We build die-casting and welding cells in which the machine takes up the floor, so the robot has to stand on a platform above it. We need a six-axis shelf-mounted industrial robot arm on a pedestal, with a hose package and a vacuum gripper. Our separate controller drives it.

1. Volume: 400 a year.
2. Payload: 350 kg at the tool face, tool included, with its centre of gravity up to 300 mm out on the tool's axis.
3. Reach: 3.2 m from the vertical turning axis to the wrist centre.
4. Platform: its edge lies 550 mm ahead of the turning axis. The wrist centre must get 1.5 m below the platform's top. The foot may be 1.1 m across. We drill the platform to suit.
5. Motion: turn 150° each way at the base and roll the wrist 250° each way. The three arm axes need 60°/s, the wrist axes 90°/s.
6. Return to a taught point within 0.1 mm.
7. Installed mass: 2.5 t at most, for the hall crane.
8. Supply: 400 V, no more than 2.9 kW on average over the working cycle, and air at 6 bar. Lines arrive behind the foot.
9. Environment: IP67, +5 to +50 °C, die spray and metal dust.
10. Tool face to ISO 9409-1: eleven M12 threads and one 12 mm pin hole on a 160 mm circle, with a 100 mm pilot.
11. Gripper: flat parts of 250 × 550 mm and larger, up to 20 kg, held if air or current fails.
12. A fitter standing at the arm must be able to release the brake of any one axis.
13. Works cost: about €40,000 without the controller.

The designer's answer:

## What hangs over the edge

The payload's centre can lie 520 mm from the wrist centre: 220 mm to the tool face and 300 mm beyond it. That puts 350 × 9.81 × 0.52 = 1,785 N·m on the wrist. At full stretch the payload alone loads the shoulder with 350 × 9.81 × 3.03 = 10,400 N·m. With the arm's own weight I estimate 19,350 N·m.

The second case is reaching down. The lower arm must swing past the platform's edge and point almost straight down.

## A shoulder ahead of the foot

I put the shoulder 690 mm ahead of the turning axis and 530 mm above the base face. The lower arm is 1,280 mm long. The forearm is 1,210 mm long and runs 225 mm above the elbow. Reach is 690 + 1,280 + √(1,210² + 225²) = 3,201 mm.

With the lower arm at 160° from upright and the forearm vertical, the wrist centre is 1,883 mm below the base face. The pedestal is 205 mm high, so that is 1,678 mm below the platform. The side of the arm that faces the platform then passes about 150 mm clear of the edge.

| Choice | Taken | Alternative, and why it loses |
|---|---|---|
| Shoulder | 690 mm ahead | 500 mm ahead: the arm would stand about 25 mm inside the edge |
| Balance | One spring cylinder | Counterweight: 9,500 N·m on a 0.8 m tail needs 1,210 kg, and the robot passes 2.5 t |
| | | None: the shoulder motor would need 19,350 / (330 × 0.8) = 73 N·m continuously, not 42 |
| Elbow | Motor and reducer on the joint | Parallel link: 250° of elbow travel runs through its dead points |
| Forearm roll | Hollow shaft, motor beside it | Motor on the axis: it blocks the way for the wrist's cables |
| Large links | Ductile iron | Aluminium: dearer per kilogram and less stiff; the mass limit doesn't call for it |

The cost aim settles the last row.

## A spring that helps only when needed

The rod pulls on an ear 233 mm from the shoulder axis. With the arm upright, the rod's line passes through that axis and makes no torque. With the arm level, the pull is 42 kN on a lever of 225 mm, or about 9,500 N·m.

Two packs of nested springs lie in a row. The wires are 34 and 26 mm thick. At a shear modulus of 81 GPa the row has a rate of 96 N/mm, so over a stroke of 455 mm the pull rises from 17 to 61 kN. The wire then sees about 800 MPa, so the springs are preset and shot-peened. Their fatigue life at that stroke must still be worked out before release.

The rod runs beside the arm, 218 mm from the middle of the shoulder's bearings. It tilts them with 61 × 0.218 = 13.3 kN·m. Catalogue reducers of this diameter are too short for the bearings, so axes 1 and 2 get made-to-order units with paired tapered rollers. They are rated for 45,000 and 27,500 N·m.

## Six drives

| Axis | Continuous torque, N·m | Peak | Needed to hold | Speed |
|---|---|---|---|---|
| 1 | 30 × 200 × 0.8 = 4,800 | 12,000 | none | 90°/s |
| 2 | 42 × 330 × 0.8 = 11,000 | 22,000 | 10,700, estimated | 72°/s |
| 3 | 36 × 300 × 0.8 = 8,600 | 15,000 | 7,700, estimated | 80°/s |
| 4 | 19 × 110.7 × 0.92 = 1,930 | 4,500 | 1,785 | 140°/s |
| 5 | 1,900, the reducer's limit | 4,700 | 1,785 | 110°/s |
| 6 | 9 × 100 × 0.8 = 720 | 1,750 | none, load centred | 180°/s |

No motor passes 4,000 rpm. Axes 4 and 5 share one 3 kW motor type.

Motor 1 stands beside its axis, which leaves the middle free for a cable tube of 88 mm bore. Axis 4 has three spur stages. Its two slow meshes are matched to 0.04 and 0.05 mm of backlash by selected lay shafts. In all, 1.7 arcmin remains at the axis.

In the wrist, motor 5 lies crosswise 345 mm behind the tilt axis. A pinion, two idlers and a wheel bring its torque down one cheek, which leaves the fork open for the tool.

## Iron links, aluminium wrist

The lower arm is a box about 384 × 166 mm with 13 mm walls. Its section modulus is near 1.3 million mm³. Even half of that, allowing for round corners and the service window, keeps 19,350 N·m at 30 MPa, where notched ductile iron endures over 100. Stiffness matters more than strength here.

The wrist housing is aluminium because its mass hangs far out. Its threads need care: twenty M10 screws on a 99 mm radius, at 24 kN and a friction of 0.15, hold 7,100 N·m against a peak of 4,700.

| Family | Material | Process | What it asks of the shape |
|---|---|---|---|
| Base, frame, arms, balancer housings | Ductile iron | Sand casting, milling | Draft, 3 mm on machined faces, clamping places |
| Wrist housing, gear and board covers | A356 | Sand casting, milling | Wide rims, bosses for threads |
| Gears | 16MnCr5 | Hobbing, case-hardening | Run-out for the hob |
| Pins, sleeves, flanges | C45 | Turning, ground seats | Plain steps |
| Pedestal | S235 | Cutting, rolling, welding | Seats faced after welding |
| Box hood, connector panel, forearm cover | DC01 | Laser, bending | Flat blanks |
| Springs | Spring steel | Coiling | Ground ends |
| Dampers | NBR | Moulding | Steel sleeves under the screws |

At 400 a year, wooden patterns and core boxes pay. Dies for castings of this size don't.

Motors, reducers, bearings, seals, hose clamps and the ejector are bought.

## Lines through the joints

Power, signals and air enter a box behind the base, rise through the cable tube and branch in the frame. The arm trunk enters and leaves the lower arm at its joint centres, so it mostly twists. Two 12 mm cables run through the hollow axis 4 shaft to motors 5 and 6.

The hose lies outside, so it can be changed quickly. It feeds an ejector with a non-return valve and eight cups.

Two boards sit behind a cover on the frame. One carries the switches of the six brake buttons. The other reads the resolvers and keeps their turn counts on a battery.

## Building and servicing it

1. Weld and anchor the pedestal. Eight M24 anchors are reached through its top.
2. Lower the frame, with reducer 1 in it, over the cable tube. Screw the carrier from below, then bolt the base down.
3. Fit reducer 2, its motor and the lower arm.
4. Close the balancer in a press, hang it in its cradle, draw the rod out and fit its shaft.
5. Mount the arm housing. Build the wrist and forearm aside and slide them in.
6. Close the gear case. Pull in the harness before the covers over it close, fill the oil and fit the hose package and gripper. The cups go on last, since they cover the gripper's screws.

The gearboxes of axes 1 to 5 have screw plugs for oil. The board unit comes out 150 mm with its plugs in. The axis 1 stop pin bends in a crash and is renewed.

## Check against the brief

The model that follows lacks three changes asked for below, and all of them hold up its release: the gripper's lines through axis 4, the sealing of the balancer housing and the removal of its bracket boss.

| Need | Verdict |
|---|---|
| 400 a year | Met in the choice of processes |
| 350 kg at 300 mm | To be tested: axis 2 has 3 % in hand on an estimate, which must be redone with weighed parts and the motor's rating at 50 °C; if nothing is left, the motor must grow |
| Reach 3.2 m | Met: 3,201 mm |
| Platform | Met: 1,678 mm below it, about 150 mm clear of the edge, foot 900 mm on the platform and 994 mm over the base's corners, with the connector box standing out behind it |
| Base turn, speeds | Met: ±170°, and unloaded at least 72 and 110°/s. Not shown at full stretch: 60°/s there takes 10,700 × 1.05 / 0.8 = 14 kW from axis 2's 7 kW motor and 7,700 × 1.05 / 0.8 = 10 kW from axis 3's 6.5 kW one, and 90°/s against 1,785 N·m takes up to 1,785 × 1.57 / 0.8 = 3.5 kW from the 3 kW motors of axes 4 and 5. Their torque curves must allow that for a move, or larger motors are needed |
| Wrist roll ±250° | Met bare, ±300°; missed with the hose on, which limits axes 4 to 6 to what each job allows. The gripper's air tube and lead must run through the axis 4 shaft instead, and on from the forearm in a short hose; that frees only axis 4 and costs the quick change, and the twist of all the lines in that shaft has to be tested |
| 0.1 mm | Missed when the load on axis 1 or 4 changes sides; otherwise to be tested |
| 2.5 t | Met: 2,028 kg |
| Supply | 400 V and 6 bar met; 2.9 kW to be tested |
| IP67, +5 to +50 °C | To be tested on drives and electrics; missed by the balancer housing, which is vented and drained, with sealed bearings. It needs a rod seal, tight joints and, for its open holes, a membrane vent still to be sized |
| Tool face | Met in its sizes |
| Gripper | Met for parts held level: 8 × 300 N carries 122 kg at a factor of 2. Sideways, 20 kg then allows (2,400 / 2 / 20 − 9.81) × 0.2 = 10 m/s², to which the controller must be limited. To be tested for parts held upright: at a friction of 0.2, my guess for sprayed parts, the load falls to 8 × 300 × 0.2 / 2 / 9.81 = 24 kg, and only a friction test on sprayed parts can confirm it. The cups are flat because bellows cups of 66 N would hold 5 kg upright. At 90 mm across they cover 230 × 495 mm; holding without air or current to be tested |
| Brake release | Met, with 24 V from the controller |
| €40,000 | Not costed; iron links and a shared motor serve it, the two special reducers work against it, and quotes must settle it |

Weak spots, all still open:

- Axes 2 and 3 can't dwell at full stretch for long: their reducers' mean ratings are 9,000 and 6,000 N·m. The mean over the buyer's cycle has to be worked out; above those ratings it takes larger reducers.
- If the load on axis 4 changes sides, 1.7 arcmin moves a point 520 mm out by 0.26 mm. On axis 1 the pinion's 0.2 mm of play, on a gear of 150 mm radius and through 40:1, gives 0.2 / 150 / 40 × 3,720 = 0.12 mm at full stretch. The manual therefore tells whoever teaches the robot to come to each point from the same side and with the same load, which is also how ISO 9283 measures repeatability. Whether the buyer's jobs always allow that is still to be asked; if not, both trains need split, spring-loaded gears.
- The wrist has only 115 N·m left for its own weight. That moment must be summed from the model; if it is more, reducer 5 needs a higher rating.
- The front corner of the balancer housing needs a fatigue test, since a crack could let 61 kN loose. It is as thick as the 13 mm wall beside it; cut back to make room for the lower arm, it would be under 4 mm. The arm therefore leans back no further than 37°, where it passes the corner about 19 mm clear.
- The boss for a bracket on the balancer's front housing meets the cradle once the arm leans back 20°. Nothing is fastened to it, so it must go. Until then the arm mustn't lean back that far.

design.py (build123d, millimetres) builds the pieces and their assembly, and ends with product, the parts list, where each made piece names the folder of its shop programs. Its other words: bodies: what moves as one, the first standing still; joins: how the copies of a body hold; joints: a tree, each at 0 in the pose drawn; loops: pins that close a linkage; couples: gears, screws, belts and cables; springs: their two ends; cables: drawn only; order: each copy with the way it comes from, and how far; show: about six seconds of the product at work; stands: false if it is held, hung or bolted down; mounted: what a wall, door or bench holds; edge: stands at a table's edge; yearly: how many are made in a year; spec: the ratings, loads, sizes and flows of such a product; drives: what moves each axis; tools: tool points with their payload; tolerances: datums, sizes and fits that matter, by piece. Part 1 of 6:

FILE: design.py
"""Six-axis shelf-mounted industrial robot, 350 kg at 3.2 m, on a pedestal, with a hose package and a vacuum gripper."""
import functools
import math
from dataclasses import dataclass, replace

from build123d import *


# ---------------------------------------------------------------- axes and links
PEDESTAL_H = 205
SHOULDER_X, SHOULDER_Z = -690, 530  # axis 2, from axis 1 and the base face
LOWER_ARM = 1280  # axis 2 to axis 3
ELBOW_OFFSET = 225  # axis 3 to axis 4
FOREARM = 1210  # axis 3 to the wrist centre, along axis 4
FLANGE = 220  # wrist centre to the tool face
POSE = {1: 5, 2: 6, 3: 25, 4: 0, 5: 59, 6: 7.5}
RANGE = {1: (-170, 170), 2: (-37, 160), 3: (-180, 70), 4: (-300, 300), 5: (-130, 130), 6: (-360, 360)}
SPEED = {1: 90, 2: 72, 3: 80, 4: 140, 5: 110, 6: 180}
PAYLOAD = 350

ON_FRAME = Pos(0, 0, PEDESTAL_H)
ON_BASE = ON_FRAME * Rot(0, 0, -POSE[1])
ON_LOWER = ON_FRAME * Pos(SHOULDER_X, 0, SHOULDER_Z) * Rot(0, -POSE[2], 0)
ON_UPPER = ON_LOWER * Pos(0, 0, LOWER_ARM) * Rot(0, -POSE[3], 0)
ON_WRIST = ON_UPPER * Pos(-FOREARM, 0, ELBOW_OFFSET)
ON_TILT = ON_WRIST * Rot(0, 90 - POSE[5], 0)
ON_TOOL = ON_TILT * Rot(0, 0, POSE[6])

# ---------------------------------------------------------------- shop standards
STOCK = 3  # left on cast faces that are machined
LEAD = 0.8  # lead-in chamfer of seats
EDGE = 0.4  # chamfer of cut edges that a hand meets
PLAY, WIDE_PLAY = 0.04, 0.12  # off the diameter of a spigot that slides into its seat, and of a made one from 100 across
TIGHT = 0.04  # on the diameter of a ground shank that is pressed in; twice that on large and turned ones
GRIP, LIGHT_GRIP = 0.02, 0.012  # on the diameter of a bearing's seat or a locating pin's shank, and of a small ball bearing's seat
BOND_LINE = 0.05  # off the diameter of a journal that slides in on retaining compound
GASKET, SQUEEZED = 1, 0.8  # flat gaskets, free and fitted
PITCH = {3: 0.5, 4: 0.7, 5: 0.8, 6: 1, 8: 1.25, 10: 1.5, 12: 1.75, 16: 2, 20: 2.5, 24: 3}
TAP_DRILL = {3: 2.5, 4: 3.3, 5: 4.2, 6: 5, 8: 6.8, 10: 8.5, 12: 10.2, 16: 14, 20: 17.5, 24: 21}
CLEARANCE = {3: 3.4, 4: 4.5, 5: 5.5, 6: 6.6, 8: 9, 10: 11, 12: 13.5, 16: 17.5, 20: 22, 24: 25}
HEAD = {3: 5.5, 4: 7, 5: 8.5, 6: 10, 8: 13, 10: 16, 12: 18, 16: 24, 20: 30, 24: 42}
COUNTERBORE = {3: 6.5, 4: 8, 5: 10, 6: 12, 8: 15, 10: 18, 12: 20, 16: 26, 20: 33, 24: 48}
SOCKET = {3: 2.5, 4: 3, 5: 4, 6: 5, 8: 6, 10: 8, 12: 10, 16: 14, 20: 17}

G14 = (13.16, 1.337)  # G1/4 pipe thread

X, Y, Z = Vector(1, 0, 0), Vector(0, 1, 0), Vector(0, 0, 1)
UP = (Align.CENTER, Align.CENTER, Align.MIN)
DOWN = (Align.CENTER, Align.CENTER, Align.MAX)
# (u, v) across an axis and w along it, as a point
ACROSS = {"x": lambda u, v, w: Vector(w, u, v), "y": lambda u, v, w: Vector(u, w, v), "z": lambda u, v, w: Vector(u, v, w)}


# ---------------------------------------------------------------- outlines and bodies
def facing(at, out):
    """The plane through a point whose normal is out."""
    return Plane(Vector(at), x_dir=Y if abs(out.X) > 0.99 else X - out * out.X, z_dir=out)


def polar(r, angle, centre=(0, 0)):
    return centre[0] + r * math.cos(math.radians(angle)), centre[1] + r * math.sin(math.radians(angle))


def circle_of(count, r, start=0.0, centre=(0, 0)):
    return [polar(r, start + 360 * k / count, centre) for k in range(count)]


def points(axis, w, spots):
    return [ACROSS[axis](u, v, w) for u, v in spots]


def grid(us, vs):
    return [(u, v) for u in us for v in vs]


def rect(u0, u1, v0, v1, r):
    """A rounded rectangle, as the four circles of a belt."""
    return [(u1 - r, v0 + r, r), (u1 - r, v1 - r, r), (u0 + r, v1 - r, r), (u0 + r, v0 + r, r)]


def belt_arcs(circles, inset=0.0):
    """A belt drawn anticlockwise round circles (u, v, r), as its arcs (start, middle, end, r); a negative r is a hollow bend."""
    normals = []
    for (u0, v0, r0), (u1, v1, r1) in zip(circles, [*circles[1:], circles[0]]):
        normals.append(math.degrees(math.atan2(v1 - v0, u1 - u0) - math.acos((r0 - r1) / math.hypot(u1 - u0, v1 - v0))))
    arcs = []
    for k, (u, v, r) in enumerate(circles):
        turn = (normals[k] - normals[k - 1]) % 360 - 360 * (r < 0)
        arcs.append((*(polar(r - inset, normals[k - 1] + turn * f, (u, v)) for f in (0, 0.5, 1)), r - inset))
    return arcs


def ring_arcs(d, centre=(0, 0), start=0, turn=360):
    """A circle, or so many degrees of it, in two arcs."""
    return [(*(polar(d / 2, start + turn * (half + k / 4), centre) for k in range(3)), math.copysign(d / 2, turn)) for half in (0, 0.5)]


def clockwise(arcs):
    return [(end, middle, start, -r) for start, middle, end, r in arcs[::-1]]


def three_sides(arcs, first=0):
    """Of a rounded rectangle, from the end of one corner on."""
    arcs = arcs[first:] + arcs[:first]
    return [(*[arcs[0][2]] * 3, 0), *arcs[1:3], (*[arcs[3][0]] * 3, 0)]


def blend(start, middle, end):
    """The cubic curve that follows an arc, for the corners of lofts."""
    chord, rise = end - start, middle - (start + end) / 2
    along = chord * ((1 - 4 * rise.dot(rise) / chord.dot(chord)) / 3)
    return Edge.make_bezier(start, start + along + rise * (4 / 3), end - along + rise * (4 / 3), end)


def wire_of(arcs, axis, w, curve=Edge.make_three_point_arc, closed=True):
    """Arcs (start, middle, end) joined by straight lines; a corner is an arc of one point."""
    edges = []
    for arc, after in zip(arcs, [*arcs[1:], arcs[0] if closed else arcs[-1][2:]]):
        start, middle, end, following = points(axis, w, [*arc[:3], after[0]])
        if (end - start).length > 1e-6:
            edges.append(curve(start, middle, end))
        if (following - end).length > 1e-6:
            edges.append(Edge.make_line(end, following))
    return Wire(edges)


def corner_arcs(corners):
    """A polygon of corners (u, v) or (u, v, radius), as arcs (start, middle, end, r); r is negative where it turns right."""
    arcs = []
    for k, corner in enumerate(corners):
        here, r = Vector(*corner[:2]), corner[2] if len(corner) > 2 else 0
        back, on = ((Vector(*corners[j][:2]) - here).normalized() for j in (k - 1, (k + 1) % len(corners)))
        half = math.radians(back.get_angle(on)) / 2
        spots = (here + back * (r / math.tan(half)), here + (back + on).normalized() * (r / math.sin(half) - r), here + on * (r / math.tan(half))) if r else (here,) * 3
        arcs.append((*((p.X, p.Y) for p in spots), math.copysign(r, on.cross(back).Z)))
    return arcs


def stack(axis, levels):
    """A drafted body through belts at levels (w, circles, edge radius) along an axis."""
    body = Solid.make_loft([wire_of(belt_arcs(circles), axis, w) for w, circles, _ in levels], ruled=True)
    along = ACROSS[axis](0, 0, 1)
    for w, _, radius in levels:
        if radius:
            body = body.fillet(radius, [e for e in body.edges() if all(abs(e.position_at(t).dot(along) - w) < 1e-4 for t in (0, 0.5, 1))])
    return body


def slab(axis, circles, levels):
    """A drafted body of one outline; levels are (w, inset) or (w, inset, edge radius)."""
    return stack(axis, [(w, [(u, v, r - inset) for u, v, r in circles], sum(radius)) for w, inset, *radius in levels])


def turned(axis, profile, centre=(0, 0)):
    """A profile of corners (r, w) or (r, w, radius), revolved about an axis through centre."""
    body = Solid.revolve(Face(wire_of(corner_arcs(profile), "y", 0)), 360, Axis.Z)
    return body.transform_shape(facing(ACROSS[axis](*centre, 0), ACROSS[axis](0, 0, 1)).reverse_transform)


def tube(outside, inside, low, high):
    return turned("z", [(inside / 2, low), (outside / 2, low), (outside / 2, high), (inside / 2, high)])


def boss(axis, centre, root, top, r, edge=3):
    """A round cast boss with draft, r at its top."""
    return turned(axis, [(0, root), (r + abs(top - root) / 25, root), (r, top, edge), (0, top)], centre)


def flow(axis, rows, section, count=12):
    """A smooth body through rows (w, sizes...): section(sizes...) gives its corners. Rows are blended without overshoot."""
    rates = [[(q - p) / (b[0] - a[0]) for p, q in zip(a, b)] for a, b in zip(rows, rows[1:])]
    slopes = [rates[0], *([2 * p * q / (p + q) if p * q > 0 else 0 for p, q in zip(a, b)] for a, b in zip(rates, rates[1:])), rates[-1]]
    wires = []
    for i in range(count):
        w = rows[0][0] + (rows[-1][0] - rows[0][0]) * i / (count - 1)
        k = max(j for j in range(len(rows) - 1) if rows[j][0] <= w + 1e-6)
        step = rows[k + 1][0] - rows[k][0]
        t = (w - rows[k][0]) / step
        row = [(1 + 2 * t) * (1 - t) ** 2 * a + t * (1 - t) ** 2 * step * p + t * t * (3 - 2 * t) * b + t * t * (t - 1) * step * q for a, b, p, q in zip(rows[k], rows[k + 1], slopes[k], slopes[k + 1])]
        wires.append(wire_of(corner_arcs(section(*row[1:])), axis, w, blend))
    return Solid.make_loft(wires)


def box_section(u0, u1, v0, v1, r):
    return [(u1, v0, r), (u1, v1, r), (u0, v1, r), (u0, v0, r)]


# ---------------------------------------------------------------- machined features
@dataclass(frozen=True)
class Seat:
    """Round faces or bores, d across, cleared from their floors up to height along out. A fit has a lead-in at that height."""
    name: str
    at: list
    out: Vector
    d: float
    height: float
    fit: bool = False

    def solids(self):
        r, top = self.d / 2, self.height
        wall = [(r, top - LEAD), (r + LEAD + 0.2, top + 0.2), (0, top + 0.2)] if self.fit else [(r, top), (0, top)]
        tool = turned("z", [(0, 0), (r, 0), *wall])
        return [tool.moved(facing(p, self.out).location) for p in self.at]


@dataclass(frozen=True)
class Spigot(Seat):
    """A joint face, d across, round a spigot that stands on it."""
    spigot: float = 0
    tall: float = 5

    def solids(self):
        r = self.spigot / 2
        tool = turned("z", [(r, 0), (self.d / 2, 0), (self.d / 2, self.height), (0, self.height), (0, self.tall), (r - LEAD, self.tall), (r, self.tall - LEAD)])
        return [tool.moved(facing(p, self.out).location) for p in self.at]


@dataclass(frozen=True)
class Mouth(Seat):
    """The lead-in alone, of a bore that is finished from its other end."""

    def solids(self):
        r = self.d / 2 + LEAD
        return [turned("z", [(0, -2), (r - 2, -2), (r + 0.2, 0.2), (0, 0.2)]).moved(facing(p, self.out).location) for p in self.at]


@dataclass(frozen=True)
class Pad:
    """Flat faces, length x width about their middles, cleared up to height along out."""
    name: str
    at: list
    out: Vector
    length: float
    width: float
    height: float
    corner: float = 10
    turn: float = 0

    def outline(self):
        return list(dict.fromkeys(rect(-self.length / 2, self.length / 2, -self.width / 2, self.width / 2, self.corner)))

    def solids(self):
        tool = slab("z", self.outline(), [(0, 0), (self.height, 0)])
        return [tool.moved(facing(p, self.out).location * Rot(0, 0, self.turn)) for p in self.at]


@dataclass(frozen=True)
class Rim:
    """The joint face of a cover: a rim up to 30 wide inside a belt, at w on an axis."""
    name: str
    axis: str
    w: float
    out: Vector
    circles: list
    height: float = 12
    margin: float = 14  # cleared outside the belt

    def solids(self):
        top = self.w + self.height * self.out.dot(ACROSS[self.axis](0, 0, 1))
        return [slab(self.axis, self.circles, [(self.w, -self.margin), (top, -self.margin)])]


@dataclass(frozen=True)
class Bevel:
    """The broken edge of a machined face at w on an axis. Its arcs have the metal on their left; they stop short where a wall stands beside the edge."""
    name: str
    axis: str
    w: float
    out: Vector
    arcs: list
    closed: bool = True

    def path(self):
        return wire_of(self.arcs, self.axis, self.w, closed=self.closed)

    def beside(self, edge, t, by):
        """The point that lies so far outside an edge of the path."""
        return edge.position_at(t) + edge.tangent_at(t).cross(ACROSS[self.axis](1, 0, 0).cross(ACROSS[self.axis](0, 1, 0))) * by

    def solids(self):
        path = self.path()
        corners = [self.beside(path, 0, by) + self.out * up for by, up in ((-2 * EDGE, EDGE), (EDGE, -2 * EDGE), (EDGE, EDGE))]
        return [Solid.sweep(Face(Wire.make_polygon(corners)), path)]


@dataclass(frozen=True)
class Holes:
    """Holes from their mouths, depth deep against out: "drill", "tap" (drilled two pitches deeper) or "ream". sunk: a counterbore (d, height) over the mouth.
    Bare holes lie open to the hand, so their mouths are broken."""
    name: str
    at: list
    out: Vector
    d: float
    depth: float
    kind: str = "drill"
    sunk: tuple = None
    fine: float = None
    bare: bool = False

    def mouths(self, edges):
        """The edges in which the holes, or their counterbores, meet the skin."""
        d, floor = (self.sunk[0], 0) if self.sunk else (self.d, -self.depth)
        on_wall = lambda offset: abs(offset.cross(self.out).length - d / 2) < 0.01 and offset.dot(self.out) > floor + 0.01
        return [edge for edge in edges if edge.geom_type != GeomType.LINE and any(all(on_wall(edge @ t - p) for t in (0.3, 0.6)) for p in self.at)]

    @property
    def pitch(self):
        return self.fine or PITCH[self.d]

    @property
    def drill(self):
        """The drill's diameter, and the depth of its shoulder."""
        if self.kind == "tap":
            return round((self.d - self.fine) * 20) / 20 if self.fine else TAP_DRILL[self.d], self.depth + 2 * self.pitch
        return (self.d - 0.2 * (self.kind == "ream"), self.depth)

    def solids(self):
        d, depth = self.drill
        bottom = [(0, -depth), (d / 2, -depth), (d / 2, -self.depth)] if self.kind == "tap" else [(0, -self.depth)]
        mouth = [(self.d / 2, 0), (self.sunk[0] / 2, 0), (self.sunk[0] / 2, self.sunk[1]), (0, self.sunk[1])] if self.sunk else [(self.d / 2, 2), (0, 2)]
        tool = turned("z", [*bottom, (self.d / 2, -self.depth), *mouth])
        return [tool.moved(facing(p, self.out).location) for p in self.at]


@dataclass(frozen=True)
class Bolts:
    """A set of screws: at lists the points under their heads, grip is the thickness that they clamp, sunk the depth of their counterbores."""
    name: str
    size: int
    length: float
    at: list
    out: Vector
    grip: float
    sunk: float = 0
    standard: str = "ISO4762"

    def moved(self, place):
        return replace(self, at=[(place * Pos(p)).position for p in self.at], out=(place * Pos(self.out)).position - place.position)

    def seen_from(self, place):
        return self.moved(place.inverse())

    def clearance(self, start=0.0, depth=None, bare=False):
        sunk = (COUNTERBORE[self.size], self.sunk) if self.sunk and not start else None
        return Holes(self.name.split(",")[0] + " holes", [p - self.out * start for p in self.at], self.out, CLEARANCE[self.size], (depth or self.grip - start) + 1, sunk=sunk, bare=bare)

    def tapped(self, depth=None):
        depth = depth or math.ceil(self.length - self.grip + 1.5 * PITCH[self.size] + 0.5)
        return Holes(self.name.split(",")[0] + " threads", [p - self.out * self.grip for p in self.at], self.out, self.size, depth, "tap")


def cutters(features):
    return [solid for feature in features for solid in feature.solids()]


def machined(blank, features):
    """A blank with its faces and seats cut, then its edges, then its holes."""
    with BuildPart() as piece:
        add(blank)
        for kinds in ((Seat, Pad, Rim), Bevel, Holes):
            if tools := cutters(f for f in features if isinstance(f, kinds)):
                add(tools, mode=Mode.SUBTRACT)
        if bare := [f for f in features if isinstance(f, Holes) and f.bare]:
            drilled = piece.edges(Select.LAST)
            chamfer([edge for holes in bare for edge in holes.mouths(drilled)], EDGE)
    return piece.part


@functools.cache
def casting(skin, core):
    """What leaves the mould: the skin less the core."""
    with BuildPart() as raw:
        add(skin())
        add(core(), mode=Mode.SUBTRACT)
    return raw.part


# ---------------------------------------------------------------- bought drives
HEAVY_PLUG, LIGHT_PLUG = (32, 38, 34), (20, 26, 28)  # thread (x 1.5), diameter and length of the motors' plugs


@dataclass(frozen=True)
class Motor:
    """A servo motor with resolver and brake. Its flange lies on z = 0, its hollow shaft end stands out by nose, its socket looks along +x."""
    side: float
    length: float
    cap: float  # the round resolver cover behind it
    socket: float  # from the flange
    pilot: float
    pcd: float
    screw: int
    nose: float
    shaft: float
    shank: float  # bore for the pinion
    kw: float
    rated: float  # N m, as are peak and brake
    peak: float
    brake: float
    kg: float

    @property
    def flange(self):
        return self.screw * 1.5

    @property
    def key(self):
        """DIN 6885, for the pinion's shank: width, height, length, depth in the shank."""
        return {24: (8, 7, 20, 4), 20: (6, 6, 20, 3.5), 14: (5, 5, 20, 3)}[self.shank]

    @property
    def plug(self):
        return HEAVY_PLUG if self.kw > 3 else LIGHT_PLUG

    def bolts(self, axis, place):
        return Bolts(f"Axis {axis} motor screw", self.screw, {12: 35, 8: 30, 6: 20}[self.screw], points("z", -self.flange, circle_of(4, self.pcd / 2, 45)), -Z, self.flange).moved(place)


@dataclass(frozen=True)
class Reducer:
    """A two-stage cycloidal reducer with its own main bearings. The carrier's face lies on z = 0, the case's flange from z = front to back."""
    length: float
    carrier: float
    body: float
    flange: float
    pilot: float
    front: float
    back: float
    bore: float
    ratio: float
    rated: float  # N m, the mean over a cycle for its rated life; it holds, starts and stops 2.5 times that
    tilting: float  # N m that its main bearings carry, and twice that in an emergency stop
    kg: tuple  # case, carrier with discs and cranks, input gear
    main: tuple = None  # bore, outside and width of its two main bearings, where they are drawn
    rows: tuple = ()  # the z at which each begins


LARGE = Motor(176, 235, 60, 211, 130, 200, 12, 30, 38, 24, 7.0, 42, 115, 90, 32)
STOUT = Motor(176, 205, 35, 181, 130, 185, 12, 36, 38, 24, 6.5, 36, 100, 75, 29)
MEDIUM = Motor(160, 205, 35, 181, 130, 185, 12, 36, 38, 24, 6.0, 30, 80, 60, 25)
SMALL = Motor(130, 205, 28, 186, 110, 145, 8, 22, 32, 20, 3.0, 19, 45, 24, 15)
COMPACT = Motor(100, 165, 28, 94, 80, 115, 6, 14, 24, 14, 2.0, 9, 22, 12, 6.5)
MOTOR = {1: MEDIUM, 2: LARGE, 3: STOUT, 4: SMALL, 5: SMALL, 6: COMPACT}
MOTOR_SPIGOT, SHANK_L, MOTOR_RPM = 5, 30, 4000
# Stretched out with its payload the robot tilts axis 1 with 27000 N m, and with up to 42400 while axis 2 starts or stops. The balancer's rod, 218 beside the middle of
# axis 2's bearings, tilts them with up to 13000, and with 25500 while axis 1 starts or stops. The load tilts axis 6 with 1250.
# Axes 1 and 2 therefore run on pairs of tapered roller bearings, back to back, with rollers 15 x 22 at 25 degrees: 62 a row (C = 322 kN) on a spread of 241,
# and 49 a row (C = 284 kN) on a spread of 196. By ISO 281 they bear their ratings for 6000 h at 15 rpm, that of axis 2 with the rod's pull on top.
REDUCER = {
    1: Reducer(160, 350, 428, 490, 410, 86, 110, 126, 40, 5000, 45000, (40, 88, 16), (310, 380, 34), (39, 119)),
    2: Reducer(150, 310, 340, 390, 330, 85, 115, 52, 330, 9000, 27500, (25, 60, 2.5), (240, 310, 34), (36, 104)),
    3: Reducer(115, 270, 300, 344, 290, 68, 95, 52, 300, 6000, 11000, (15, 44, 2.1)),
    5: Reducer(72, 148, 176, 218, 176, 42, 62, 30, 81, 1900, 3400, (5.6, 8, 0.4)),
    6: Reducer(86, 120, 142, 176, 130, 58, 78, 30, 100, 1000, 2000, (4, 6.6, 0.4)),
}
RECESS = 5  # depth of the seat that centres a carrier
CASE_1_PILOT = 38  # length of the seat that centres the case of axis 1
CASE_LID = 5  # the case of axis 2, which turns with the arm, is closed by a lid
CARRIER_1_FOOT = (420, 29)  # the axis 1 carrier shows under its case: diameter, height

BASE_TOP, DECK = 184, 425
AT_REDUCER = {  # axes 1 and 2 on the frame, 3 on the upper arm, 5 on the wrist, 6 on the tilt body
    1: Pos(0, 0, BASE_TOP),
    2: facing((SHOULDER_X, 35, SHOULDER_Z), Y).location,
    3: facing((0, 85, 0), Y).location,
    5: facing((0, -84, 0), -Y).location,
    6: Pos(0, 0, -194),
}
AT_CASE_2 = facing((0, 35, 0), Y).location  # on the lower arm
AT_CASE_3 = facing((0, 85, LOWER_ARM), Y).location


# ---------------------------------------------------------------- gears
@dataclass(frozen=True)
class Gear:
    """A spur gear. Its teeth are thinned by half the backlash of its mesh."""
    module: float
    teeth: int
    shift: float = 0
    angle: float = 20
    backlash: float = 0.16


# The two slow meshes of axis 4 run on fixed centres. Their flanks are ground after hardening, the pinions' in five grades 0.03 apart, and each housing gets the
# lay shafts that leave this backlash with the cover on: 1.7 arcmin in all at the axis. The hob cuts them to size here
# At the axis' peak torque and a load factor of 1.3 their flanks see 1480 and 1470 MPa (ISO 6336), and their roots no more than 510.
LAST_MESH, MIDDLE_MESH, SHIFT = {"angle": 25, "backlash": 0.04}, {"angle": 25, "backlash": 0.05}, 0.45
PINION_1, CENTRE_GEAR = (Gear(3, teeth, backlash=0.2) for teeth in (20, 100))
PINION_4, WHEEL_A = Gear(1.75, 18), Gear(1.75, 101)
PINION_A, WHEEL_B = Gear(3, 15, SHIFT, **MIDDLE_MESH), Gear(3, 74, -SHIFT, **MIDDLE_MESH)
PINION_B, WHEEL_4 = Gear(4, 17, SHIFT, **LAST_MESH), Gear(4, 68, -SHIFT, **LAST_MESH)
PINION_5, IDLER_5, WHEEL_5 = Gear(2.5, 28), Gear(2.5, 48), Gear(2.5, 56)


def centres(a, b):
    return a.module * (a.teeth + b.teeth) / 2


MOTOR_1_AT = polar(centres(PINION_1, CENTRE_GEAR), -45)
AXIS_4_AT, TRAIN_LINE = (0, ELBOW_OFFSET), 176  # y, z in the gear case, and the direction in which the lay shafts lie
SHAFT_B_AT = polar(centres(PINION_B, WHEEL_4), TRAIN_LINE, AXIS_4_AT)
SHAFT_A_AT = polar(centres(PINION_A, WHEEL_B), TRAIN_LINE, SHAFT_B_AT)
MOTOR_4_AT = polar(centres(PINION_4, WHEEL_A), -33, SHAFT_A_AT)
IDLER_X = (centres(WHEEL_5, IDLER_5), centres(WHEEL_5, IDLER_5) + centres(IDLER_5, IDLER_5))
MOTOR_5_X = IDLER_X[1] + centres(IDLER_5, PINION_5)
MOTOR_2_Y, MOTOR_3_Y, MOTOR_4_X, MOTOR_5_Y, MOTOR_6_Z = 5, 40, 124, -102, -94
AT_MOTOR = {
    1: facing((*MOTOR_1_AT, DECK), -Z).location * Rot(0, 0, 180),
    2: facing((SHOULDER_X, MOTOR_2_Y, SHOULDER_Z), Y).location,
    3: facing((0, MOTOR_3_Y, 0), Y).location * Rot(0, 0, 180),
    4: facing((MOTOR_4_X, *MOTOR_4_AT), X).location * Rot(0, 0, -90),
    5: facing((MOTOR_5_X, MOTOR_5_Y, 0), -Y).location,
    6: facing((0, 0, MOTOR_6_Z), -Z).location * Rot(0, 0, -90),
}
MOTOR_BOLTS = {axis: MOTOR[axis].bolts(axis, AT_MOTOR[axis]) for axis in MOTOR}

# Screws of the reducers, in each reducer's own coordinates. All are class 12.9, tightened to 37 (M8), 73 (M10), 129 (M12) and 319 N m (M16);
# at a friction of 0.15 each face then holds 1.4 times its axis' peak torque or more: 7670 N m on the carrier of axis 5, 2740 on that of axis 6.
# Screws that go into the aluminium wrist housing enter it by two diameters and get only 49 (M10) and 85 N m (M12). The case screws of axis 5 then pull
# 24 to 29 kN each on threads that strip at 61 (41 as cast), and their face holds 7100 N m.
CARRIER_BOLTS = {
    1: Bolts("Axis 1 carrier screw", 16, 60, points("z", -34, circle_of(18, 150)), -Z, 34),
    2: Bolts("Axis 2 carrier screw", 16, 55, points("z", -30, circle_of(16, 138, 11.25)), -Z, 30),
    3: Bolts("Axis 3 carrier screw", 16, 120, points("z", 96, circle_of(12, 113)), Z, 96, sunk=20),
    5: Bolts("Axis 5 carrier screw", 12, 75, points("z", 58, circle_of(16, 58, 11.25)), Z, 58, sunk=15),
    6: Bolts("Tool flange screw", 10, 25, points("z", -8, circle_of(12, 40)), -Z, 8, sunk=11),
}
CASE_2_R, SCREW_BY_EAR = 181, -7.5  # the last case screw of axis 2 stands half a pitch aside, clear of the balancer's ear
CASE_BOLTS = {
    1: Bolts("Axis 1 case screw", 16, 50, points("z", 86, circle_of(24, 228, 7.5)), -Z, 24),
    2: Bolts("Axis 2 case screw", 12, 80, points("z", 173, [*circle_of(24, CASE_2_R)[:-1], polar(CASE_2_R, SCREW_BY_EAR)]), Z, 58),
    3: Bolts("Axis 3 case screw", 12, 60, points("z", 137, circle_of(20, 160)), Z, 42),
    5: Bolts("Axis 5 case screw", 10, 40, points("z", REDUCER[5].back, circle_of(20, 99, 9)), Z, 20),
    6: Bolts("Axis 6 case screw", 8, 55, points("z", 58, circle_of(12, 79, 15)), -Z, 42),
}
PLUG, PLUG_RING = (16, 1.5), (22, 16.2, 1.5)  # oil plugs M16 x 1.5, on copper rings DIN 7603
CAP_D, CAP_DEPTH = 16, 12  # the calibration holes, under black caps


def clamping_holes(at, out, depth, bare=False):
    """Holes through which screws hold a casting on the machine's table."""
    return Holes("Clamping holes", at, out, 9, depth, bare=bare)


def zero_hole(at, out, depth=10, bare=False):
    """A blind hole on one side of an axis. At zero, a gauge's two pins go into it and its mate on the other side; the motor plate's serves axes 5 and 6."""
    return Holes("Zero hole", [Vector(at)], out, 8, depth, "ream", bare=bare)


def plug_holes(name, at, out, depth):
    return Holes(name, at, out, PLUG[0], depth, "tap", sunk=(24, 14), fine=PLUG[1])


# ---------------------------------------------------------------- base
FOOT_X, FOOT_Y, FOOT_UNDER, FOOT_TOP = 372, 360, 14, 44
BASE_CEILING = 150
TUNNEL = (430, 235, 196)  # rear end, half width and top of the cable tunnel
FOOT_PADS = [(sx * 262, sy * 290) for sx in (1, -1) for sy in (1, -1)]
FOOT_OUTLINES = [rect(x - 104, x + 104, y - 66, y + 66, 48) for x, y in FOOT_PADS]
FOOT_HOLES = [(sx * u, sy * v) for sx in (1, -1) for sy in (1, -1) for u, v in (polar(400, 37.5), polar(400, 52.5), (178, 322))]
RIB_COUNT, RIB_R = 24, 300
STOP_R, STOP_ANGLE, STOP_TOP = 300, -26, 245
TUBE_D, TUBE_BORE, TUBE_FLANGE = 100, 88, (150, 6)  # cable tube of axis 1
SHIM, GUIDE_PIN_D, GUIDE_PIN_AT = 25, 20, (236, 262)
GUIDE_PINS = [Vector(*GUIDE_PIN_AT) * s for s in (1, -1)]
# One guide pin is round and one a diamond, which leaves 0.24 each way along their pitch; the four holes' positions take 0.2 of it at most.
GUIDE_PIN_L, GUIDE_PIN_SHANK, GUIDE_PLAY = 70, 20, (0.05, 0.1)  # the play of the round pin, and of the diamond's lands
FOOT_BOLTS = Bolts("Foot bolt", 24, 100, points("z", FOOT_TOP - 1, FOOT_HOLES), Z, FOOT_TOP - 1 + SHIM, sunk=12, standard="ISO4017")
BASE_CLAMPING = clamping_holes(points("z", FOOT_TOP, grid((-352, 352), (-214, 214))), Z, FOOT_TOP - FOOT_UNDER + 1, bare=True)
BOX_SHEET = 3
BOND_BOLT = Bolts("Bonding screw, thread lock", 6, 12, [Vector(TUNNEL[0] + 1, 208, 90)], X, 1, standard="ISO7380")  # the base's own earth, on a spot left bare
BASE_RING = Holes("Cable ring thread", [Vector(100, 0, BASE_CEILING)], -Z, 8, 15, "tap")
BASE_PLUG = plug_holes("Axis 1 drain plug", points("z", BASE_CEILING, [polar(105, -45)]), -Z, 38)  # reached through the cable tunnel
BOX_BOLTS = [Bolts(f"Box screw {side}", 6, 12, points("y", s * (TUNNEL[1] + BOX_SHEET), grid([412], [45, 165])), Y * s, BOX_SHEET, standard="ISO7380") for side, s in (("left", -1), ("right", 1))]


def nose(x, y, low, x_top, y_top):
    """A buttress between two feet: upright to low, then sloping in to the top."""
    outline = lambda a, b: rect(-a, a, -b, b, 32)
    return stack("z", [(FOOT_UNDER + 2, outline(x, y), 0), (low, outline(x - 3, y - 3), 0), (145, outline(x_top, y_top), 0)])


NOSES = [(FOOT_X - 2, 205, 72, 262, 188), (138, FOOT_Y - 2, 122, 132, 300)]


@functools.cache
def base_skin():
    drum = turned("z", [(0, FOOT_UNDER + 1), (336, FOOT_UNDER + 1), (324, 143, 10), (292, 149, 5), (289, BASE_TOP + 2, 4), (222, BASE_TOP + 2), (221, BASE_TOP + RECESS + STOCK), (0, BASE_TOP + RECESS + STOCK)])
    sole = slab("z", rect(-FOOT_X, FOOT_X, -FOOT_Y, FOOT_Y, 50), [(FOOT_UNDER, 0), (FOOT_TOP, 1, 4)])
    feet = [slab("z", outline, [(-STOCK, 2), (FOOT_UNDER + 0.5, 1)]) for outline in FOOT_OUTLINES]
    tunnel = slab("z", rect(270, 395, -200, 200, 20), [(FOOT_UNDER + 1.5, 0), (178, 5, 10)])
    collar = slab("z", rect(378, TUNNEL[0], -TUNNEL[1], TUNNEL[1], 8), [(FOOT_UNDER + 0.5, 0), (TUNNEL[2], 0, 3)])
    ribs = [boss("z", spot, 135, BASE_TOP - 2, 15) for spot in circle_of(RIB_COUNT, RIB_R, 7.5)[1:-2]]
    stop = slab("z", rect(STOP_R - 30, STOP_R + 30, -22, 22, 10), [(130, 0), (STOP_TOP, 2.5, 4)]).rotate(Axis.Z, STOP_ANGLE)
    calibration_post = boss("z", polar(262, -45), 180, STOP_TOP, 13)
    with BuildPart() as skin:
        add([drum, sole, *feet, *(nose(*sizes) for sizes in NOSES), tunnel, collar])
        add([*ribs, stop, calibration_post])
    return skin.part


@functools.cache
def base_core():
    with BuildPart() as core:
        add(turned("z", [(0, -50), (230, -50), (232, -8), (232, 6), (262, 8), (264, 30, 6), (314, 32, 10), (304, 126, 12), (210, BASE_CEILING - STOCK, 20), (TUBE_BORE / 2 + 4, BASE_CEILING - STOCK, 6), (TUBE_BORE / 2 + 2, 240), (0, 240)]))
        add(slab("y", [(-330, 50, 16), (-240, 50, 16), (-240, 100, 16), (-262, 100, 16)], [(-176, 0, 8), (176, 0, 8)]))
        add(slab("x", rect(-336, 336, 35, 112, 16), [(-114, 0, 8), (114, 0, 8)]))
        add(slab("x", rect(-178, 178, 36, 132, 24), [(200, 0), (372, 0)]))
        add(slab("x", rect(-182, 182, 33, 160, 24), [(340, 0, 8), (TUNNEL[0] + 50, 0)]))
    return core.part


BASE_CUTS = [
    Pad("Feet", points("z", 0, FOOT_PADS), -Z, 260, 190, 8, 32),
    Seat("Screw face", [Z * BASE_CEILING], -Z, 340, 10),
    CARRIER_BOLTS[1].moved(AT_REDUCER[1]).clearance(),
    Seat("Top face", [Z * (BASE_TOP + RECESS)], Z, 466, 14),
    Seat("Reducer seat", [Z * BASE_TOP], Z, CARRIER_1_FOOT[0], RECESS, fit=True),
    Seat("Cable tube seat", [Z * (BASE_TOP - TUBE_FLANGE[1])], Z, *TUBE_FLANGE, fit=True),
    Holes("Guide pin holes", GUIDE_PINS, -Z, GUIDE_PIN_D, 26, "ream"),
    FOOT_BOLTS.clearance(depth=FOOT_TOP),
    BASE_CLAMPING,
    BASE_RING,
    BASE_PLUG,
    zero_hole((0, 291, 168), Y),
    *(bolts.tapped() for bolts in (*BOX_BOLTS, BOND_BOLT)),
    *(Bevel("Foot", "z", 0, -Z, belt_arcs(outline, 1.8)) for outline in FOOT_OUTLINES),
    Bevel("Top face", "z", BASE_TOP + RECESS, Z, ring_arcs(443)),
]


def make_base():
    return machined(casting(base_skin, base_core), BASE_CUTS)


# ---------------------------------------------------------------- frame
SHOULDER = (SHOULDER_X, SHOULDER_Z)
FRAME_UNDER, SHOULDER_R = 272, 210
STOP_LUG = [(-611, 278, 4), (-560, 278, 4), (-500, 338, 4), (-623.8, 338, 4)]  # under the keel; the lower arm's damper meets its slanted face at the forward end of axis 2
SHOULDER_TOP = 731  # a flat to stand on while the underside is machined
KEEL = [(0, 0, 256), (-330, 310, -196), (-640, 28, 84)]
BEAM_ROWS = [  # x, y0, y1, z0, z1, corner
    (-700, -48, 108, 340, 736, 24), (-560, -72, 108, 340, 720, 36), (-420, -86, 108, 340, 692, 44), (-300, -92, 108, 340, 674, 46),
    (-250, -95, 108, 340, 636, 46), (-170, -100, 108, 340, 500, 42), (-105, -104, 108, 340, 419, 30)]
HORN_ROWS = [  # z, x0, x1, y0, y1, corner
    (312, 50, 180, 110, 246, 30), (360, 45, 200, 140, 336, 36), (425, 60, 222, 185, 424, 38), (480, 71, 230, 214, 447, 34), (575, 80, 232, 230, 447, 30)]
HORN_ROOM = [  # z, outline, edge radius; narrow, since the horn's front and rear walls carry the balancer's pull past the window
    (328, rect(112, 154, 204, 256, 14), 6), (395, rect(100, 172, 204, 356, 20), 0), (520, rect(116, 190, 244, 440, 16), 0)]
HORN_WINDOW, HORN_WINDOW_R = (138, 442), 48  # x, z; it opens over the deck, into the horn's hollow
HORN_FLAT, HORN_FLAT_Y = rect(111, 157, 433, 473, 8), 428  # a cast recess in the far side, on which the clamping holes start
HORN_DRAIN = Holes("Horn drain", [Vector(142, 243, 279)], -Z, 9, 54)
MOTOR_2_WAY = (-58, -4, 478, 548)  # y and z of the way for motor 2's leads, which passes their plug
BEAM_ROOM = [(-560, -57, 93, 355, 704, 21), (-420, -71, 93, 355, 676, 29), (-300, -77, 93, 355, 650, 31), (-250, -80, 93, 355, 596, 31), (-170, -85, 93, 355, 462, 27)]
CALIBRATION_BOSSES = [Vector(-562, -115, 346), Vector(-478, -120, 346)]
CHIN, FRAME_CAP = (SHOULDER_X - 22, SHOULDER_Z - 38), Vector(-808, -55, 329)
FORK_PADS, FORK_PAD_Y, FORK_PAD_Z = (-190, 142), 283, 299
FORK_OUTLINES = [rect(x - 50, x + 50, FORK_PAD_Z - 35, FORK_PAD_Z + 35, 10) for x in FORK_PADS]
MOTOR_1_PAD = rect(*(middle + side * 86 for middle in MOTOR_1_AT for side in (-1, 1)), 20)
SEAL_BOSS_R, PIN_BOSS_R = 76, 37
PIVOT = Vector(150, 340, 824)  # of the balancer
SEAT_SLOPE = 20
AT_CRADLE_SEAT = Pos(PIVOT + Vector(8, 0, -300)) * Rot(0, -SEAT_SLOPE, 0)
CRADLE_BOLTS = Bolts("Cradle screw", 16, 60, points("z", 32, grid((-22, 42), (-64, 0, 64))), Z, 32).moved(AT_CRADLE_SEAT)
CRADLE_DOWELS = [(AT_CRADLE_SEAT * Pos(8, y, 0)).position for y in (-62, 34)]
BOARD_AT, BOARD_FACE = (-366, 508), -96  # x, z of the board recess, and y of its rim
BOARD_RIM = rect(BOARD_AT[0] - 88, BOARD_AT[0] + 88, BOARD_AT[1] - 84, BOARD_AT[1] + 84, 26)
POCKET_FLOOR, POCKET_BACK, GLAND_THREAD = -20, -6, (32, 1.5)  # the boards' pocket is closed behind; their leads, plugs and all, pass one split gland
GLAND_HOLE = Holes("Gland thread", [Vector(BOARD_AT[0] - 26, POCKET_FLOOR, BOARD_AT[1])], -Y, GLAND_THREAD[0], 18, "tap", fine=GLAND_THREAD[1])
FRAME_RING = Holes("Cable ring thread", [Vector(-138, 6, 433)], Z, 8, 15, "tap", sunk=(34, 30))
BOARD_COVER_BOLTS = Bolts("Board cover screw", 6, 20, points("y", BOARD_FACE - 10 - SQUEEZED, grid((BOARD_AT[0] - 74, BOARD_AT[0] + 74), (BOARD_AT[1] - 66, BOARD_AT[1] + 66))), -Y, 10 + SQUEEZED, sunk=40)
# The stop pin meets the post with its buffer. In a crash it is the piece that gives: it bends at 100 kN, 2.5 times the drive's peak, and is renewed
STOP_PIN_AT, STOP_PIN_D, STOP_PIN_TOP, STOP_BUFFER = polar(STOP_R + 10, STOP_ANGLE + 180), 42, 335, (58, 40, 56)
STOP_PIN_BOLT = Bolts("Stop pin screw, thread lock", 12, 120, points("z", STOP_PIN_TOP - 100, [STOP_PIN_AT]), -Z, 100)
CENTRE_BEARING, CENTRE_BEARING_Z = (120, 150, 16), 384  # 61824
SEAL = (100, 120, 12)  # on the cable tube and on the axis 4 shaft
DRILL_BOSS_SPAN = 57  # over the bosses at both ends of a slanted hole
FRAME_CLAMPING = {
    "z": clamping_holes(points("z", FORK_PAD_Z + 35, [(FORK_PADS[0], 270), *grid(FORK_PADS, [-270])]), Z, 72, bare=True),
    "y": clamping_holes(CALIBRATION_BOSSES, -Y, 246, bare=True),
    "horn": clamping_holes(points("y", HORN_FLAT_Y, grid((122, 146), (444, 462))), Y, 52, bare=True),
    "seat": clamping_holes([Vector(x, -243, FORK_PAD_Z + 26) + CRADLE_BOLTS.out * 4 for x in FORK_PADS], CRADLE_BOLTS.out, DRILL_BOSS_SPAN + 1, bare=True)}
FRAME_PLUGS = [plug_holes("Axis 2 oil plugs", points("y", MOTOR_2_Y, [polar(106, 90, SHOULDER), polar(106, 270, SHOULDER)]), -Y, 34),
               plug_holes("Axis 1 fill and level plugs", points("z", DECK, grid([-70], (-175, 175))), Z, 36)]


def cap_boss():
    return boss("y", (FRAME_CAP.X, FRAME_CAP.Z), 6, FRAME_CAP.Y, 17)


def stop_lug():
    return slab("y", STOP_LUG, [(30, 0), (106, 0, 2)])


@functools.cache
def frame_skin():
    u, v = MOTOR_1_AT
    turntable = turned("z", [(0, FRAME_UNDER - STOCK), (257, FRAME_UNDER - STOCK, 3), (259, 331, 3), (0, 331)])
    keel = slab("z", KEEL, [(FRAME_UNDER + 2, 58, 10), (336, 0, 6), (DECK - 3, 10, 16)])
    shoulder = turned("y", [(0, -50), (SHOULDER_R - 5, -50, 12), (SHOULDER_R + 2, 30), (SHOULDER_R, 112, 5), (0, 112)], SHOULDER)
    chin = turned("y", [(0, -53), (203, -53, 8), (206, -20, 30), (186, 36, 10), (0, 36)], CHIN)
    horn = flow("z", HORN_ROWS, box_section, 8) - Solid.make_box(600, 600, 300).moved(AT_CRADLE_SEAT * Pos(-300, -300, STOCK))
    fork_pads = [slab("y", outline, [(s * 254, 0, 3), (s * (FORK_PAD_Y + STOCK), 1)]) for outline in FORK_OUTLINES for s in (-1, 1)]
    fork_necks = [slab("y", rect(x - 46, x + 46, FORK_PAD_Z - 20, FORK_PAD_Z + 26, 8), [(s * 130, 0), (s * 260, 0)]) for x in FORK_PADS for s in (-1, 1)]
    motor_pad = slab("z", MOTOR_1_PAD, [(385, 12, 6), (404, 0), (DECK + STOCK, 1)])
    pad_boss = boss("y", (u + 20, 398), v - 62, v - 98, 18, 8)
    seal_boss, pin_boss = boss("z", (0, 0), 410, DECK + STOCK + 0.5, SEAL_BOSS_R), boss("z", STOP_PIN_AT, 396, FRAME_UNDER - STOCK, PIN_BOSS_R)
    plug_bosses = [boss("z", (p.X, p.Y), 410, DECK + STOCK, 20) for p in FRAME_PLUGS[1].at]
    board_rim = slab("y", BOARD_RIM, [(BOARD_FACE - STOCK, 0), (-60, -2)])
    calibration_bosses = [boss("y", (p.X, p.Z), root, p.Y, 17) for p, root in zip(CALIBRATION_BOSSES, (-66, -96))]
    drill_bosses = [boss("z", (0, 0), -10, 0, 9, 1).moved(facing(p - CRADLE_BOLTS.out * depth, CRADLE_BOLTS.out * side).location)
                    for p in FRAME_CLAMPING["seat"].at for depth, side in ((0, 1), (DRILL_BOSS_SPAN, -1))]  # square to the slanted holes
    with BuildPart() as skin:
        add([turntable, keel, shoulder, chin, cap_boss()])
        add([flow("x", BEAM_ROWS, box_section), horn])
        add(Solid.make_box(400, 400, 40, Plane((SHOULDER_X - 200, -200, SHOULDER_TOP))), mode=Mode.SUBTRACT)
        add([*fork_pads, *fork_necks, motor_pad, pad_boss, seal_boss, *plug_bosses, pin_boss, board_rim, *calibration_bosses, *drill_bosses, stop_lug()])
    return skin.part


@functools.cache
def frame_core():
    keel_room = slab("z", KEEL, [(FRAME_UNDER + 18, 66, 6), (340, 18, 6), (DECK - 19, 25, 8)])
    walls = [turned("y", [(0, -200), (SHOULDER_R - 8, -200), (SHOULDER_R - 8, 200), (0, 200)], SHOULDER), Solid.make_box(340, 600, 200, Plane((-940, -300, 250))),
             turned("z", [(0, 200), (250, 200), (250, 345), (238, DECK - 5), (0, DECK - 5)]), slab("y", BOARD_RIM, [(-140, 2), (-70, 2)]), slab("y", BOARD_RIM, [(-80, 10), (POCKET_BACK, 12, 6)]), boss("z", STOP_PIN_AT, 420, 260, 35)]
    oil_room = turned("z", [(0, 220), (243, 220), (243, 291), (202, 291), (202, 328), (210, 329), (211, 342, 3), (222, 346, 6), (220, 396, 10), (96, 398, 10), (90, CENTRE_BEARING_Z - STOCK, 3), (54, CENTRE_BEARING_Z - STOCK), (54, 470), (0, 470)])
    recesses = turned("y", [(0, -150), (196, -150), (176, MOTOR_2_Y - STOCK, 6), (50, MOTOR_2_Y - STOCK), (50, 35 + RECESS + 1), (178, 35 + RECESS + 1, 4), (182, 160), (0, 160)], SHOULDER)
    chin_recess = turned("y", [(0, -140), (196, -140), (176, -20, 10), (150, -2, 10), (0, -2)], CHIN)
    board_window = slab("y", BOARD_RIM, [(-150, 22), (POCKET_FLOOR - STOCK, 22)])
    harness_in = slab("x", rect(-64, 76, 436, 520, 34), [(-260, 0), (-80, 0)])
    harness_out = slab("y", rect(-440, -340, 352, 404, 24), [(40, 0), (230, 0)])
    y0, y1, z0, z1 = MOTOR_2_WAY
    motor_cables = stack("x", [(x, rect(y0, y1 + flare, z0, z1, 16), 0) for x, flare in ((-540, 0), (-506, 0), (-484, 44), (-450, 44))])
    horn_room = stack("z", HORN_ROOM) - Solid.make_box(600, 600, 300).moved(AT_CRADLE_SEAT * Pos(-300, -300, -40))
    keel_pocket = slab("z", rect(-716, -600, 14, 150, 16), [(240, 0), (324, 2, 8)])
    horn_window = turned("y", [(0, 150), (HORN_WINDOW_R + 3, 150), (HORN_WINDOW_R, 225), (HORN_WINDOW_R - 20, 260), (0, 260)], HORN_WINDOW)
    horn_flat = slab("y", HORN_FLAT, [(HORN_FLAT_Y, 0, 1), (HORN_FLAT_Y + 30, -1.5)])
    gearbox = turned("z", [(0, 200), (242, 200), (242, DECK - 3), (0, DECK - 3)])  # the oil room's wall and roof stay whole
    with BuildPart() as core:
        add([flow("x", BEAM_ROOM, box_section, 8), keel_room])
        add(walls, mode=Mode.SUBTRACT)
        add([oil_room, recesses, chin_recess, board_window, harness_in, harness_out, motor_cables, horn_room - gearbox, horn_window - gearbox, horn_flat, keel_pocket])
        add([cap_boss(), stop_lug()], mode=Mode.SUBTRACT)
    return core.part


FRAME_CUTS = [
    Seat("Under face", [Z * FRAME_UNDER], -Z, 506, 6),
    Seat("Flange recess", [Z * (BASE_TOP + REDUCER[1].back)], -Z, REDUCER[1].flange + 4, 23),
    Seat("Axis 1 reducer seat", [Z * (BASE_TOP + REDUCER[1].back + CASE_1_PILOT)], -Z, REDUCER[1].pilot, CASE_1_PILOT, fit=True),
    Seat("Bearing boss", [Z * CENTRE_BEARING_Z], -Z, 200, 6),
    Seat("Centre gear bearing seat", [Z * (CENTRE_BEARING_Z + CENTRE_BEARING[2])], -Z, CENTRE_BEARING[1], CENTRE_BEARING[2], fit=True),
    Seat("Bearing relief", [Z * (CENTRE_BEARING_Z + CENTRE_BEARING[2] + 2)], -Z, 138, 3),
    Seat("Stop pin boss", points("z", FRAME_UNDER, [STOP_PIN_AT]), -Z, 82, 6),
    Seat("Stop pin seat", points("z", STOP_PIN_TOP, [STOP_PIN_AT]), -Z, STOP_PIN_D, STOP_PIN_TOP - FRAME_UNDER, fit=True),
    CASE_BOLTS[1].moved(AT_REDUCER[1]).tapped(),
    STOP_PIN_BOLT.tapped(),
    HORN_DRAIN,
    Pad("Motor 1 face", points("z", DECK, [MOTOR_1_AT]), Z, 200, 200, 8),
    Seat("Seal face", [Z * DECK], Z, 164, 8),
    Seat("Motor 1 seat", points("z", DECK - 8, [MOTOR_1_AT]), Z, MOTOR[1].pilot, 8, fit=True),
    Seat("Pinion way", points("z", 380, [MOTOR_1_AT]), Z, 72, 38),
    Seat("Seal seat", [Z * (DECK - SEAL[2] - 0.5)], Z, SEAL[1], SEAL[2] + 0.5, fit=True),
    MOTOR_BOLTS[1].tapped(),
    FRAME_RING,
    Seat("Motor 2 face", points("y", MOTOR_2_Y, [SHOULDER]), -Y, 346, 8),
    Seat("Motor 2 seat", points("y", MOTOR_2_Y + 8, [SHOULDER]), -Y, MOTOR[2].pilot, 8, fit=True),
    Rim("Board cover face", "y", BOARD_FACE, -Y, BOARD_RIM, margin=1),
    Seat("Gland face", GLAND_HOLE.at, -Y, 50, 6),
    GLAND_HOLE,
    CARRIER_BOLTS[2].moved(AT_REDUCER[2]).clearance(depth=38),
    MOTOR_BOLTS[2].tapped(20),
    BOARD_COVER_BOLTS.tapped(),
    *FRAME_PLUGS,
    *FRAME_CLAMPING.values(),
    zero_hole((0, 258.5, 312), Y),

    Holes("Calibration hole", [FRAME_CAP + Y], -Y, CAP_D, CAP_DEPTH + 2, "ream", sunk=(40, 4)),
    Seat("Axis 2 face", points("y", 35 + RECESS, [SHOULDER]), Y, 346, 6),
    Seat("Axis 2 reducer seat", points("y", 35, [SHOULDER]), Y, REDUCER[2].carrier, RECESS, fit=True),
    *(Pad("Fork pads", points("y", s * FORK_PAD_Y, grid(FORK_PADS, [FORK_PAD_Z])), Y * s, 124, 80, 30) for s in (-1, 1)),
    *(Holes("Fork pad threads", points("y", s * FORK_PAD_Y, [(x + k, FORK_PAD_Z) for x in FORK_PADS for k in (-26, 26)]), Y * s, 16, 26, "tap", bare=True) for s in (-1, 1)),
    Pad("Cradle seat", [AT_CRADLE_SEAT.position], CRADLE_BOLTS.out, 220, 270, 8, 32),
    CRADLE_BOLTS.tapped(),
    Holes("Cradle dowel holes", CRADLE_DOWELS, CRADLE_BOLTS.out, 16, 21, "ream"),
    Bevel("Stop pin boss", "z", FRAME_UNDER, -Z, ring_arcs(2 * PIN_BOSS_R + 0.2, STOP_PIN_AT)),
    Bevel("Seal face", "z", DECK, Z, ring_arcs(2 * SEAL_BOSS_R + 0.2, start=-30, turn=330), closed=False),
    Bevel("Motor 1 face", "z", DECK, Z, [belt_arcs(MOTOR_1_PAD, 0.9)[k] for k in (3, 0, 1)], closed=False),
    Bevel("Board cover face", "y", BOARD_FACE, -Y, three_sides(belt_arcs(BOARD_RIM, -0.1)), closed=False),
    *(Bevel("Fork pad", "y", s * FORK_PAD_Y, Y * s, belt_arcs(FORK_OUTLINES[k], 0.9)) for k, s in ((0, -1), (1, -1), (0, 1))),
    Bevel("Fork pad under the horn", "y", FORK_PAD_Y, Y, three_sides(belt_arcs(FORK_OUTLINES[1], 0.9), 2), closed=False),
]


def make_frame():
    return machined(casting(frame_skin, frame_core), FRAME_CUTS)


# ---------------------------------------------------------------- lower arm
ARM_PARTING, ARM_WALL = 228, 13
ARM_ROWS = [  # z, front, rear, inner face, outer face
    (40, -200, 250, 158, 258), (110, -226, 262, 158, 262), (190, -256, 216, 160, 278), (300, -270, 150, 165, 316), (435, -258, 126, 168, 334),
    (730, -224, 152, 168, 334), (880, -206, 172, 169, 334), (1000, -190, 184, 196, 330), (1240, -177, 182, 197, 315)]
ELBOW = (0, LOWER_ARM)
HUBS = [  # centre, outer radius, joint face, floor of the screw pocket, rim, reducer
    ((0, 0), 212, 150, 208, 262, REDUCER[2]), (ELBOW, 191, 180, 222, 329, REDUCER[3])]
EAR, EAR_FACE, EAR_SHAFT_D, EAR_FLOOR = (220, 77), 304, 60, 214  # the balancer's front shaft
SPOT_FACE_D = 26  # under the case screws of axis 2, since the ear stands whole in their pocket
WINDOW_AT, WINDOW_TURN = (-64, 610), -6
AT_WINDOW = Pos(WINDOW_AT[0], 0, WINDOW_AT[1]) * Rot(0, -WINDOW_TURN, 0)
ARM_BOSSES = [(AT_WINDOW * Pos(x, 0, z)).position for x, z in grid((-76, 76), (-74, 74))]
ARM_CLAMPING = clamping_holes([p + Y * 152 for p in ARM_BOSSES], -Y, 186, bare=True)
ELBOW_BOSS = (152, 980)  # under the rear damper of axis 3
CLAMP_SEAT = 186  # inside, for the harness clamp
ARM_CLAMP_BOLTS = Bolts("Harness clamp screw", 6, 30, points("y", 169, grid((-86, -52), (-16, 16))), -Y, CLAMP_SEAT - 169, sunk=6).moved(AT_WINDOW)
DAMPER = (60, 30, 26)  # along its striking face, thick, high
DAMPERS = [  # x, z, y of its seat, the way that it faces
    (55.7, 298.5, 108, -19), (-135, 213, 108, 212), (146, 1086, 194, 37), (-128, 1074, 194, 148)]
AT_DAMPERS = [facing((x, y, z), -Y).location * Rot(0, 0, angle - 90) for x, z, y, angle in DAMPERS]
DAMPER_HOLES, DAMPER_SLEEVE = grid((-16, 16), [-1]), (8, 6.4, 14)  # the screws clamp steel sleeves in the rubber
DAMPER_BOLTS = Bolts("Damper screw", 6, 25, [(at * Pos(u, v, DAMPER_SLEEVE[2])).position for at in AT_DAMPERS for u, v in DAMPER_HOLES], -Y, DAMPER_SLEEVE[2], sunk=14)
EAR_BOLT = Bolts("Front shaft screw, thread lock", 16, 160, points("y", EAR_FLOOR + 134, [EAR]), Y, 134, sunk=20)


def seat_depth(gear):
    """Of the seat that takes the back of a reducer's case."""
    return gear.length - gear.back + 2


def arm_section(front, rear, inner, outer, wall=0.0):
    front, rear, inner, outer = front + wall, rear - wall, inner + wall, outer - wall
    low, high = inner + (ARM_PARTING - inner) * 0.3, outer - (outer - ARM_PARTING) * 0.32
    return [(front + 42, inner, 20), (rear - 78, inner, 40), (rear - 5, low, 10), (rear, ARM_PARTING), (rear - 3, high, 8), (rear - 72, outer, 20), (front + 50, outer, 16), (front + 3, high, 8), (front, ARM_PARTING), (front + 4, low, 10)]


def ear_boss():
    return turned("y", [(0, 162), (56, 162, 8), (61, ARM_PARTING + 2), (56, EAR_FACE + STOCK, 3), (0, EAR_FACE + STOCK)], EAR)


@functools.cache
def lower_arm_skin():
    hubs = [turned("y", [(0, face - STOCK), (r - 7, face - STOCK, 3), (r, ARM_PARTING - 2), (r - 3, rim, 6), (0, rim)], centre) for centre, r, face, _, rim, _ in HUBS]
    posts = [slab("z", rect(-34, 34, -42, 12, 8), [(seat - (172 if seat < 150 else 206), -2), (STOCK, 0)]).moved(at) for at, (_, _, seat, _) in zip(AT_DAMPERS, DAMPERS)]
    backs = [slab("z", rect(-32, 32, -40, -13, 6), [(0.5, 0), (DAMPER[2] - 2, 1, 2)]).moved(at) for at in AT_DAMPERS]
    with BuildPart() as skin:
        add([flow("z", ARM_ROWS, arm_section, 25), *hubs, ear_boss()])
        add([*posts, *backs, *(boss("y", (p.X, p.Z), 176, 152, 15) for p in ARM_BOSSES), boss("y", ELBOW_BOSS, 212, 184, 20, 8)])
    return skin.part


@functools.cache
def lower_arm_core():
    rows = [(124, -230, 244, 158, 264), (190, -256, 214, 160, 278), *ARM_ROWS[3:-1], (1160, -181, 183, 197, 320)]
    discs = [turned("y", [(0, face), (r + 2, face), (r - 2, floor + 5), (0, floor + 5)], centre) for centre, r, face, floor, _, _ in HUBS]
    clamp_pad = slab("y", rect(-102, -36, -32, 32, 10), [(160, 0), (CLAMP_SEAT, 2)]).moved(AT_WINDOW)
    pockets = [turned("y", [(0, floor + STOCK), (r - 17, floor + STOCK, 2), (r - 16, ARM_PARTING + 8), (r - 17, 390), (0, 390)], centre) for centre, r, _, floor, _, _ in HUBS]
    cups = [turned("y", [(0, face - 30), (gear.pilot / 2 - 4, face - 30), (gear.pilot / 2 - 3, face + seat_depth(gear) + STOCK), (0, face + seat_depth(gear) + STOCK)], centre) for centre, _, face, _, _, gear in HUBS]
    window = slab("y", [(0, -18, 31), (0, 18, 31)], [(120, 2), (200, 0)]).moved(AT_WINDOW)
    with BuildPart() as core:
        add(flow("z", rows, functools.partial(arm_section, wall=ARM_WALL), 21))
        add([*discs, clamp_pad], mode=Mode.SUBTRACT)
        add([pockets[0] - ear_boss(), pockets[1], *cups, window, turned("y", [(0, EAR_FLOOR + STOCK), (26, EAR_FLOOR + STOCK, 3), (27, 360), (0, 360)], EAR)])
    return core.part


def damper_seat_edge(at):
    """Round the front of a damper's post, short of its back."""
    corners = [((at * Pos(u, v)).position, r) for u, v, r in rect(-34, 34, -13, 12, 8)]
    return three_sides(belt_arcs([(p.X, p.Z, r) for p, r in corners], -0.1))


LOWER_ARM_CUTS = [
    *(cut for (centre, r, face, floor, _, gear), axis in zip(HUBS, (2, 3)) for cut in (
        Seat(f"Axis {axis} joint face", points("y", face, [centre]), -Y, 2 * r - 4, 8),
        Seat(f"Axis {axis} reducer seat", points("y", face + seat_depth(gear), [centre]), -Y, gear.pilot, seat_depth(gear), fit=True),
        Bevel(f"Axis {axis} joint face", "y", face, -Y, ring_arcs(2 * r - 13.3, centre)),
        Seat("Axis 2 spot face", CASE_BOLTS[2].moved(AT_CASE_2).at, Y, SPOT_FACE_D, EAR_FACE + 2 * STOCK - floor) if axis == 2 else
        Seat("Axis 3 screw face", points("y", floor, [centre]), Y, 2 * r - 36, 6))),
    CASE_BOLTS[2].moved(AT_CASE_2).clearance(depth=62),
    CASE_BOLTS[3].moved(AT_CASE_3).clearance(depth=46),
    *(Pad("Damper seat", [(at * Pos(0, 3.5, 0)).position], -Y, 96, 39, 30, turn=damper[3] - 90) for at, damper in zip(AT_DAMPERS, DAMPERS)),
    *(Bevel("Damper seat", "y", at.position.Y, -Y, damper_seat_edge(at), closed=False) for at in AT_DAMPERS),
    DAMPER_BOLTS.tapped(26),
    ARM_CLAMPING,
    Holes("Dress pack threads", ARM_CLAMPING.at, -Y, 12, 20, "tap", bare=True),
    ARM_CLAMP_BOLTS.clearance(),
    zero_hole((-148, 163, 285), -Y, bare=True),
    zero_hole((0, 329, 1030), Y, bare=True),
    Seat("Ear face", points("y", EAR_FACE, [EAR]), Y, 124, 40),
    Seat("Front shaft seat", points("y", EAR_FLOOR, [EAR]), Y, EAR_SHAFT_D, EAR_FACE - EAR_FLOOR, fit=True),
    EAR_BOLT.tapped(),
]


def make_lower_arm():
    return machined(casting(lower_arm_skin, lower_arm_core), LOWER_ARM_CUTS)


# ---------------------------------------------------------------- arm housing and gear cover of axis 4
NOSE_X, CASE_FRONT, CASE_FLOOR, CASE_FACE, COVER_BACK = -250, 143, 170, 200, 296
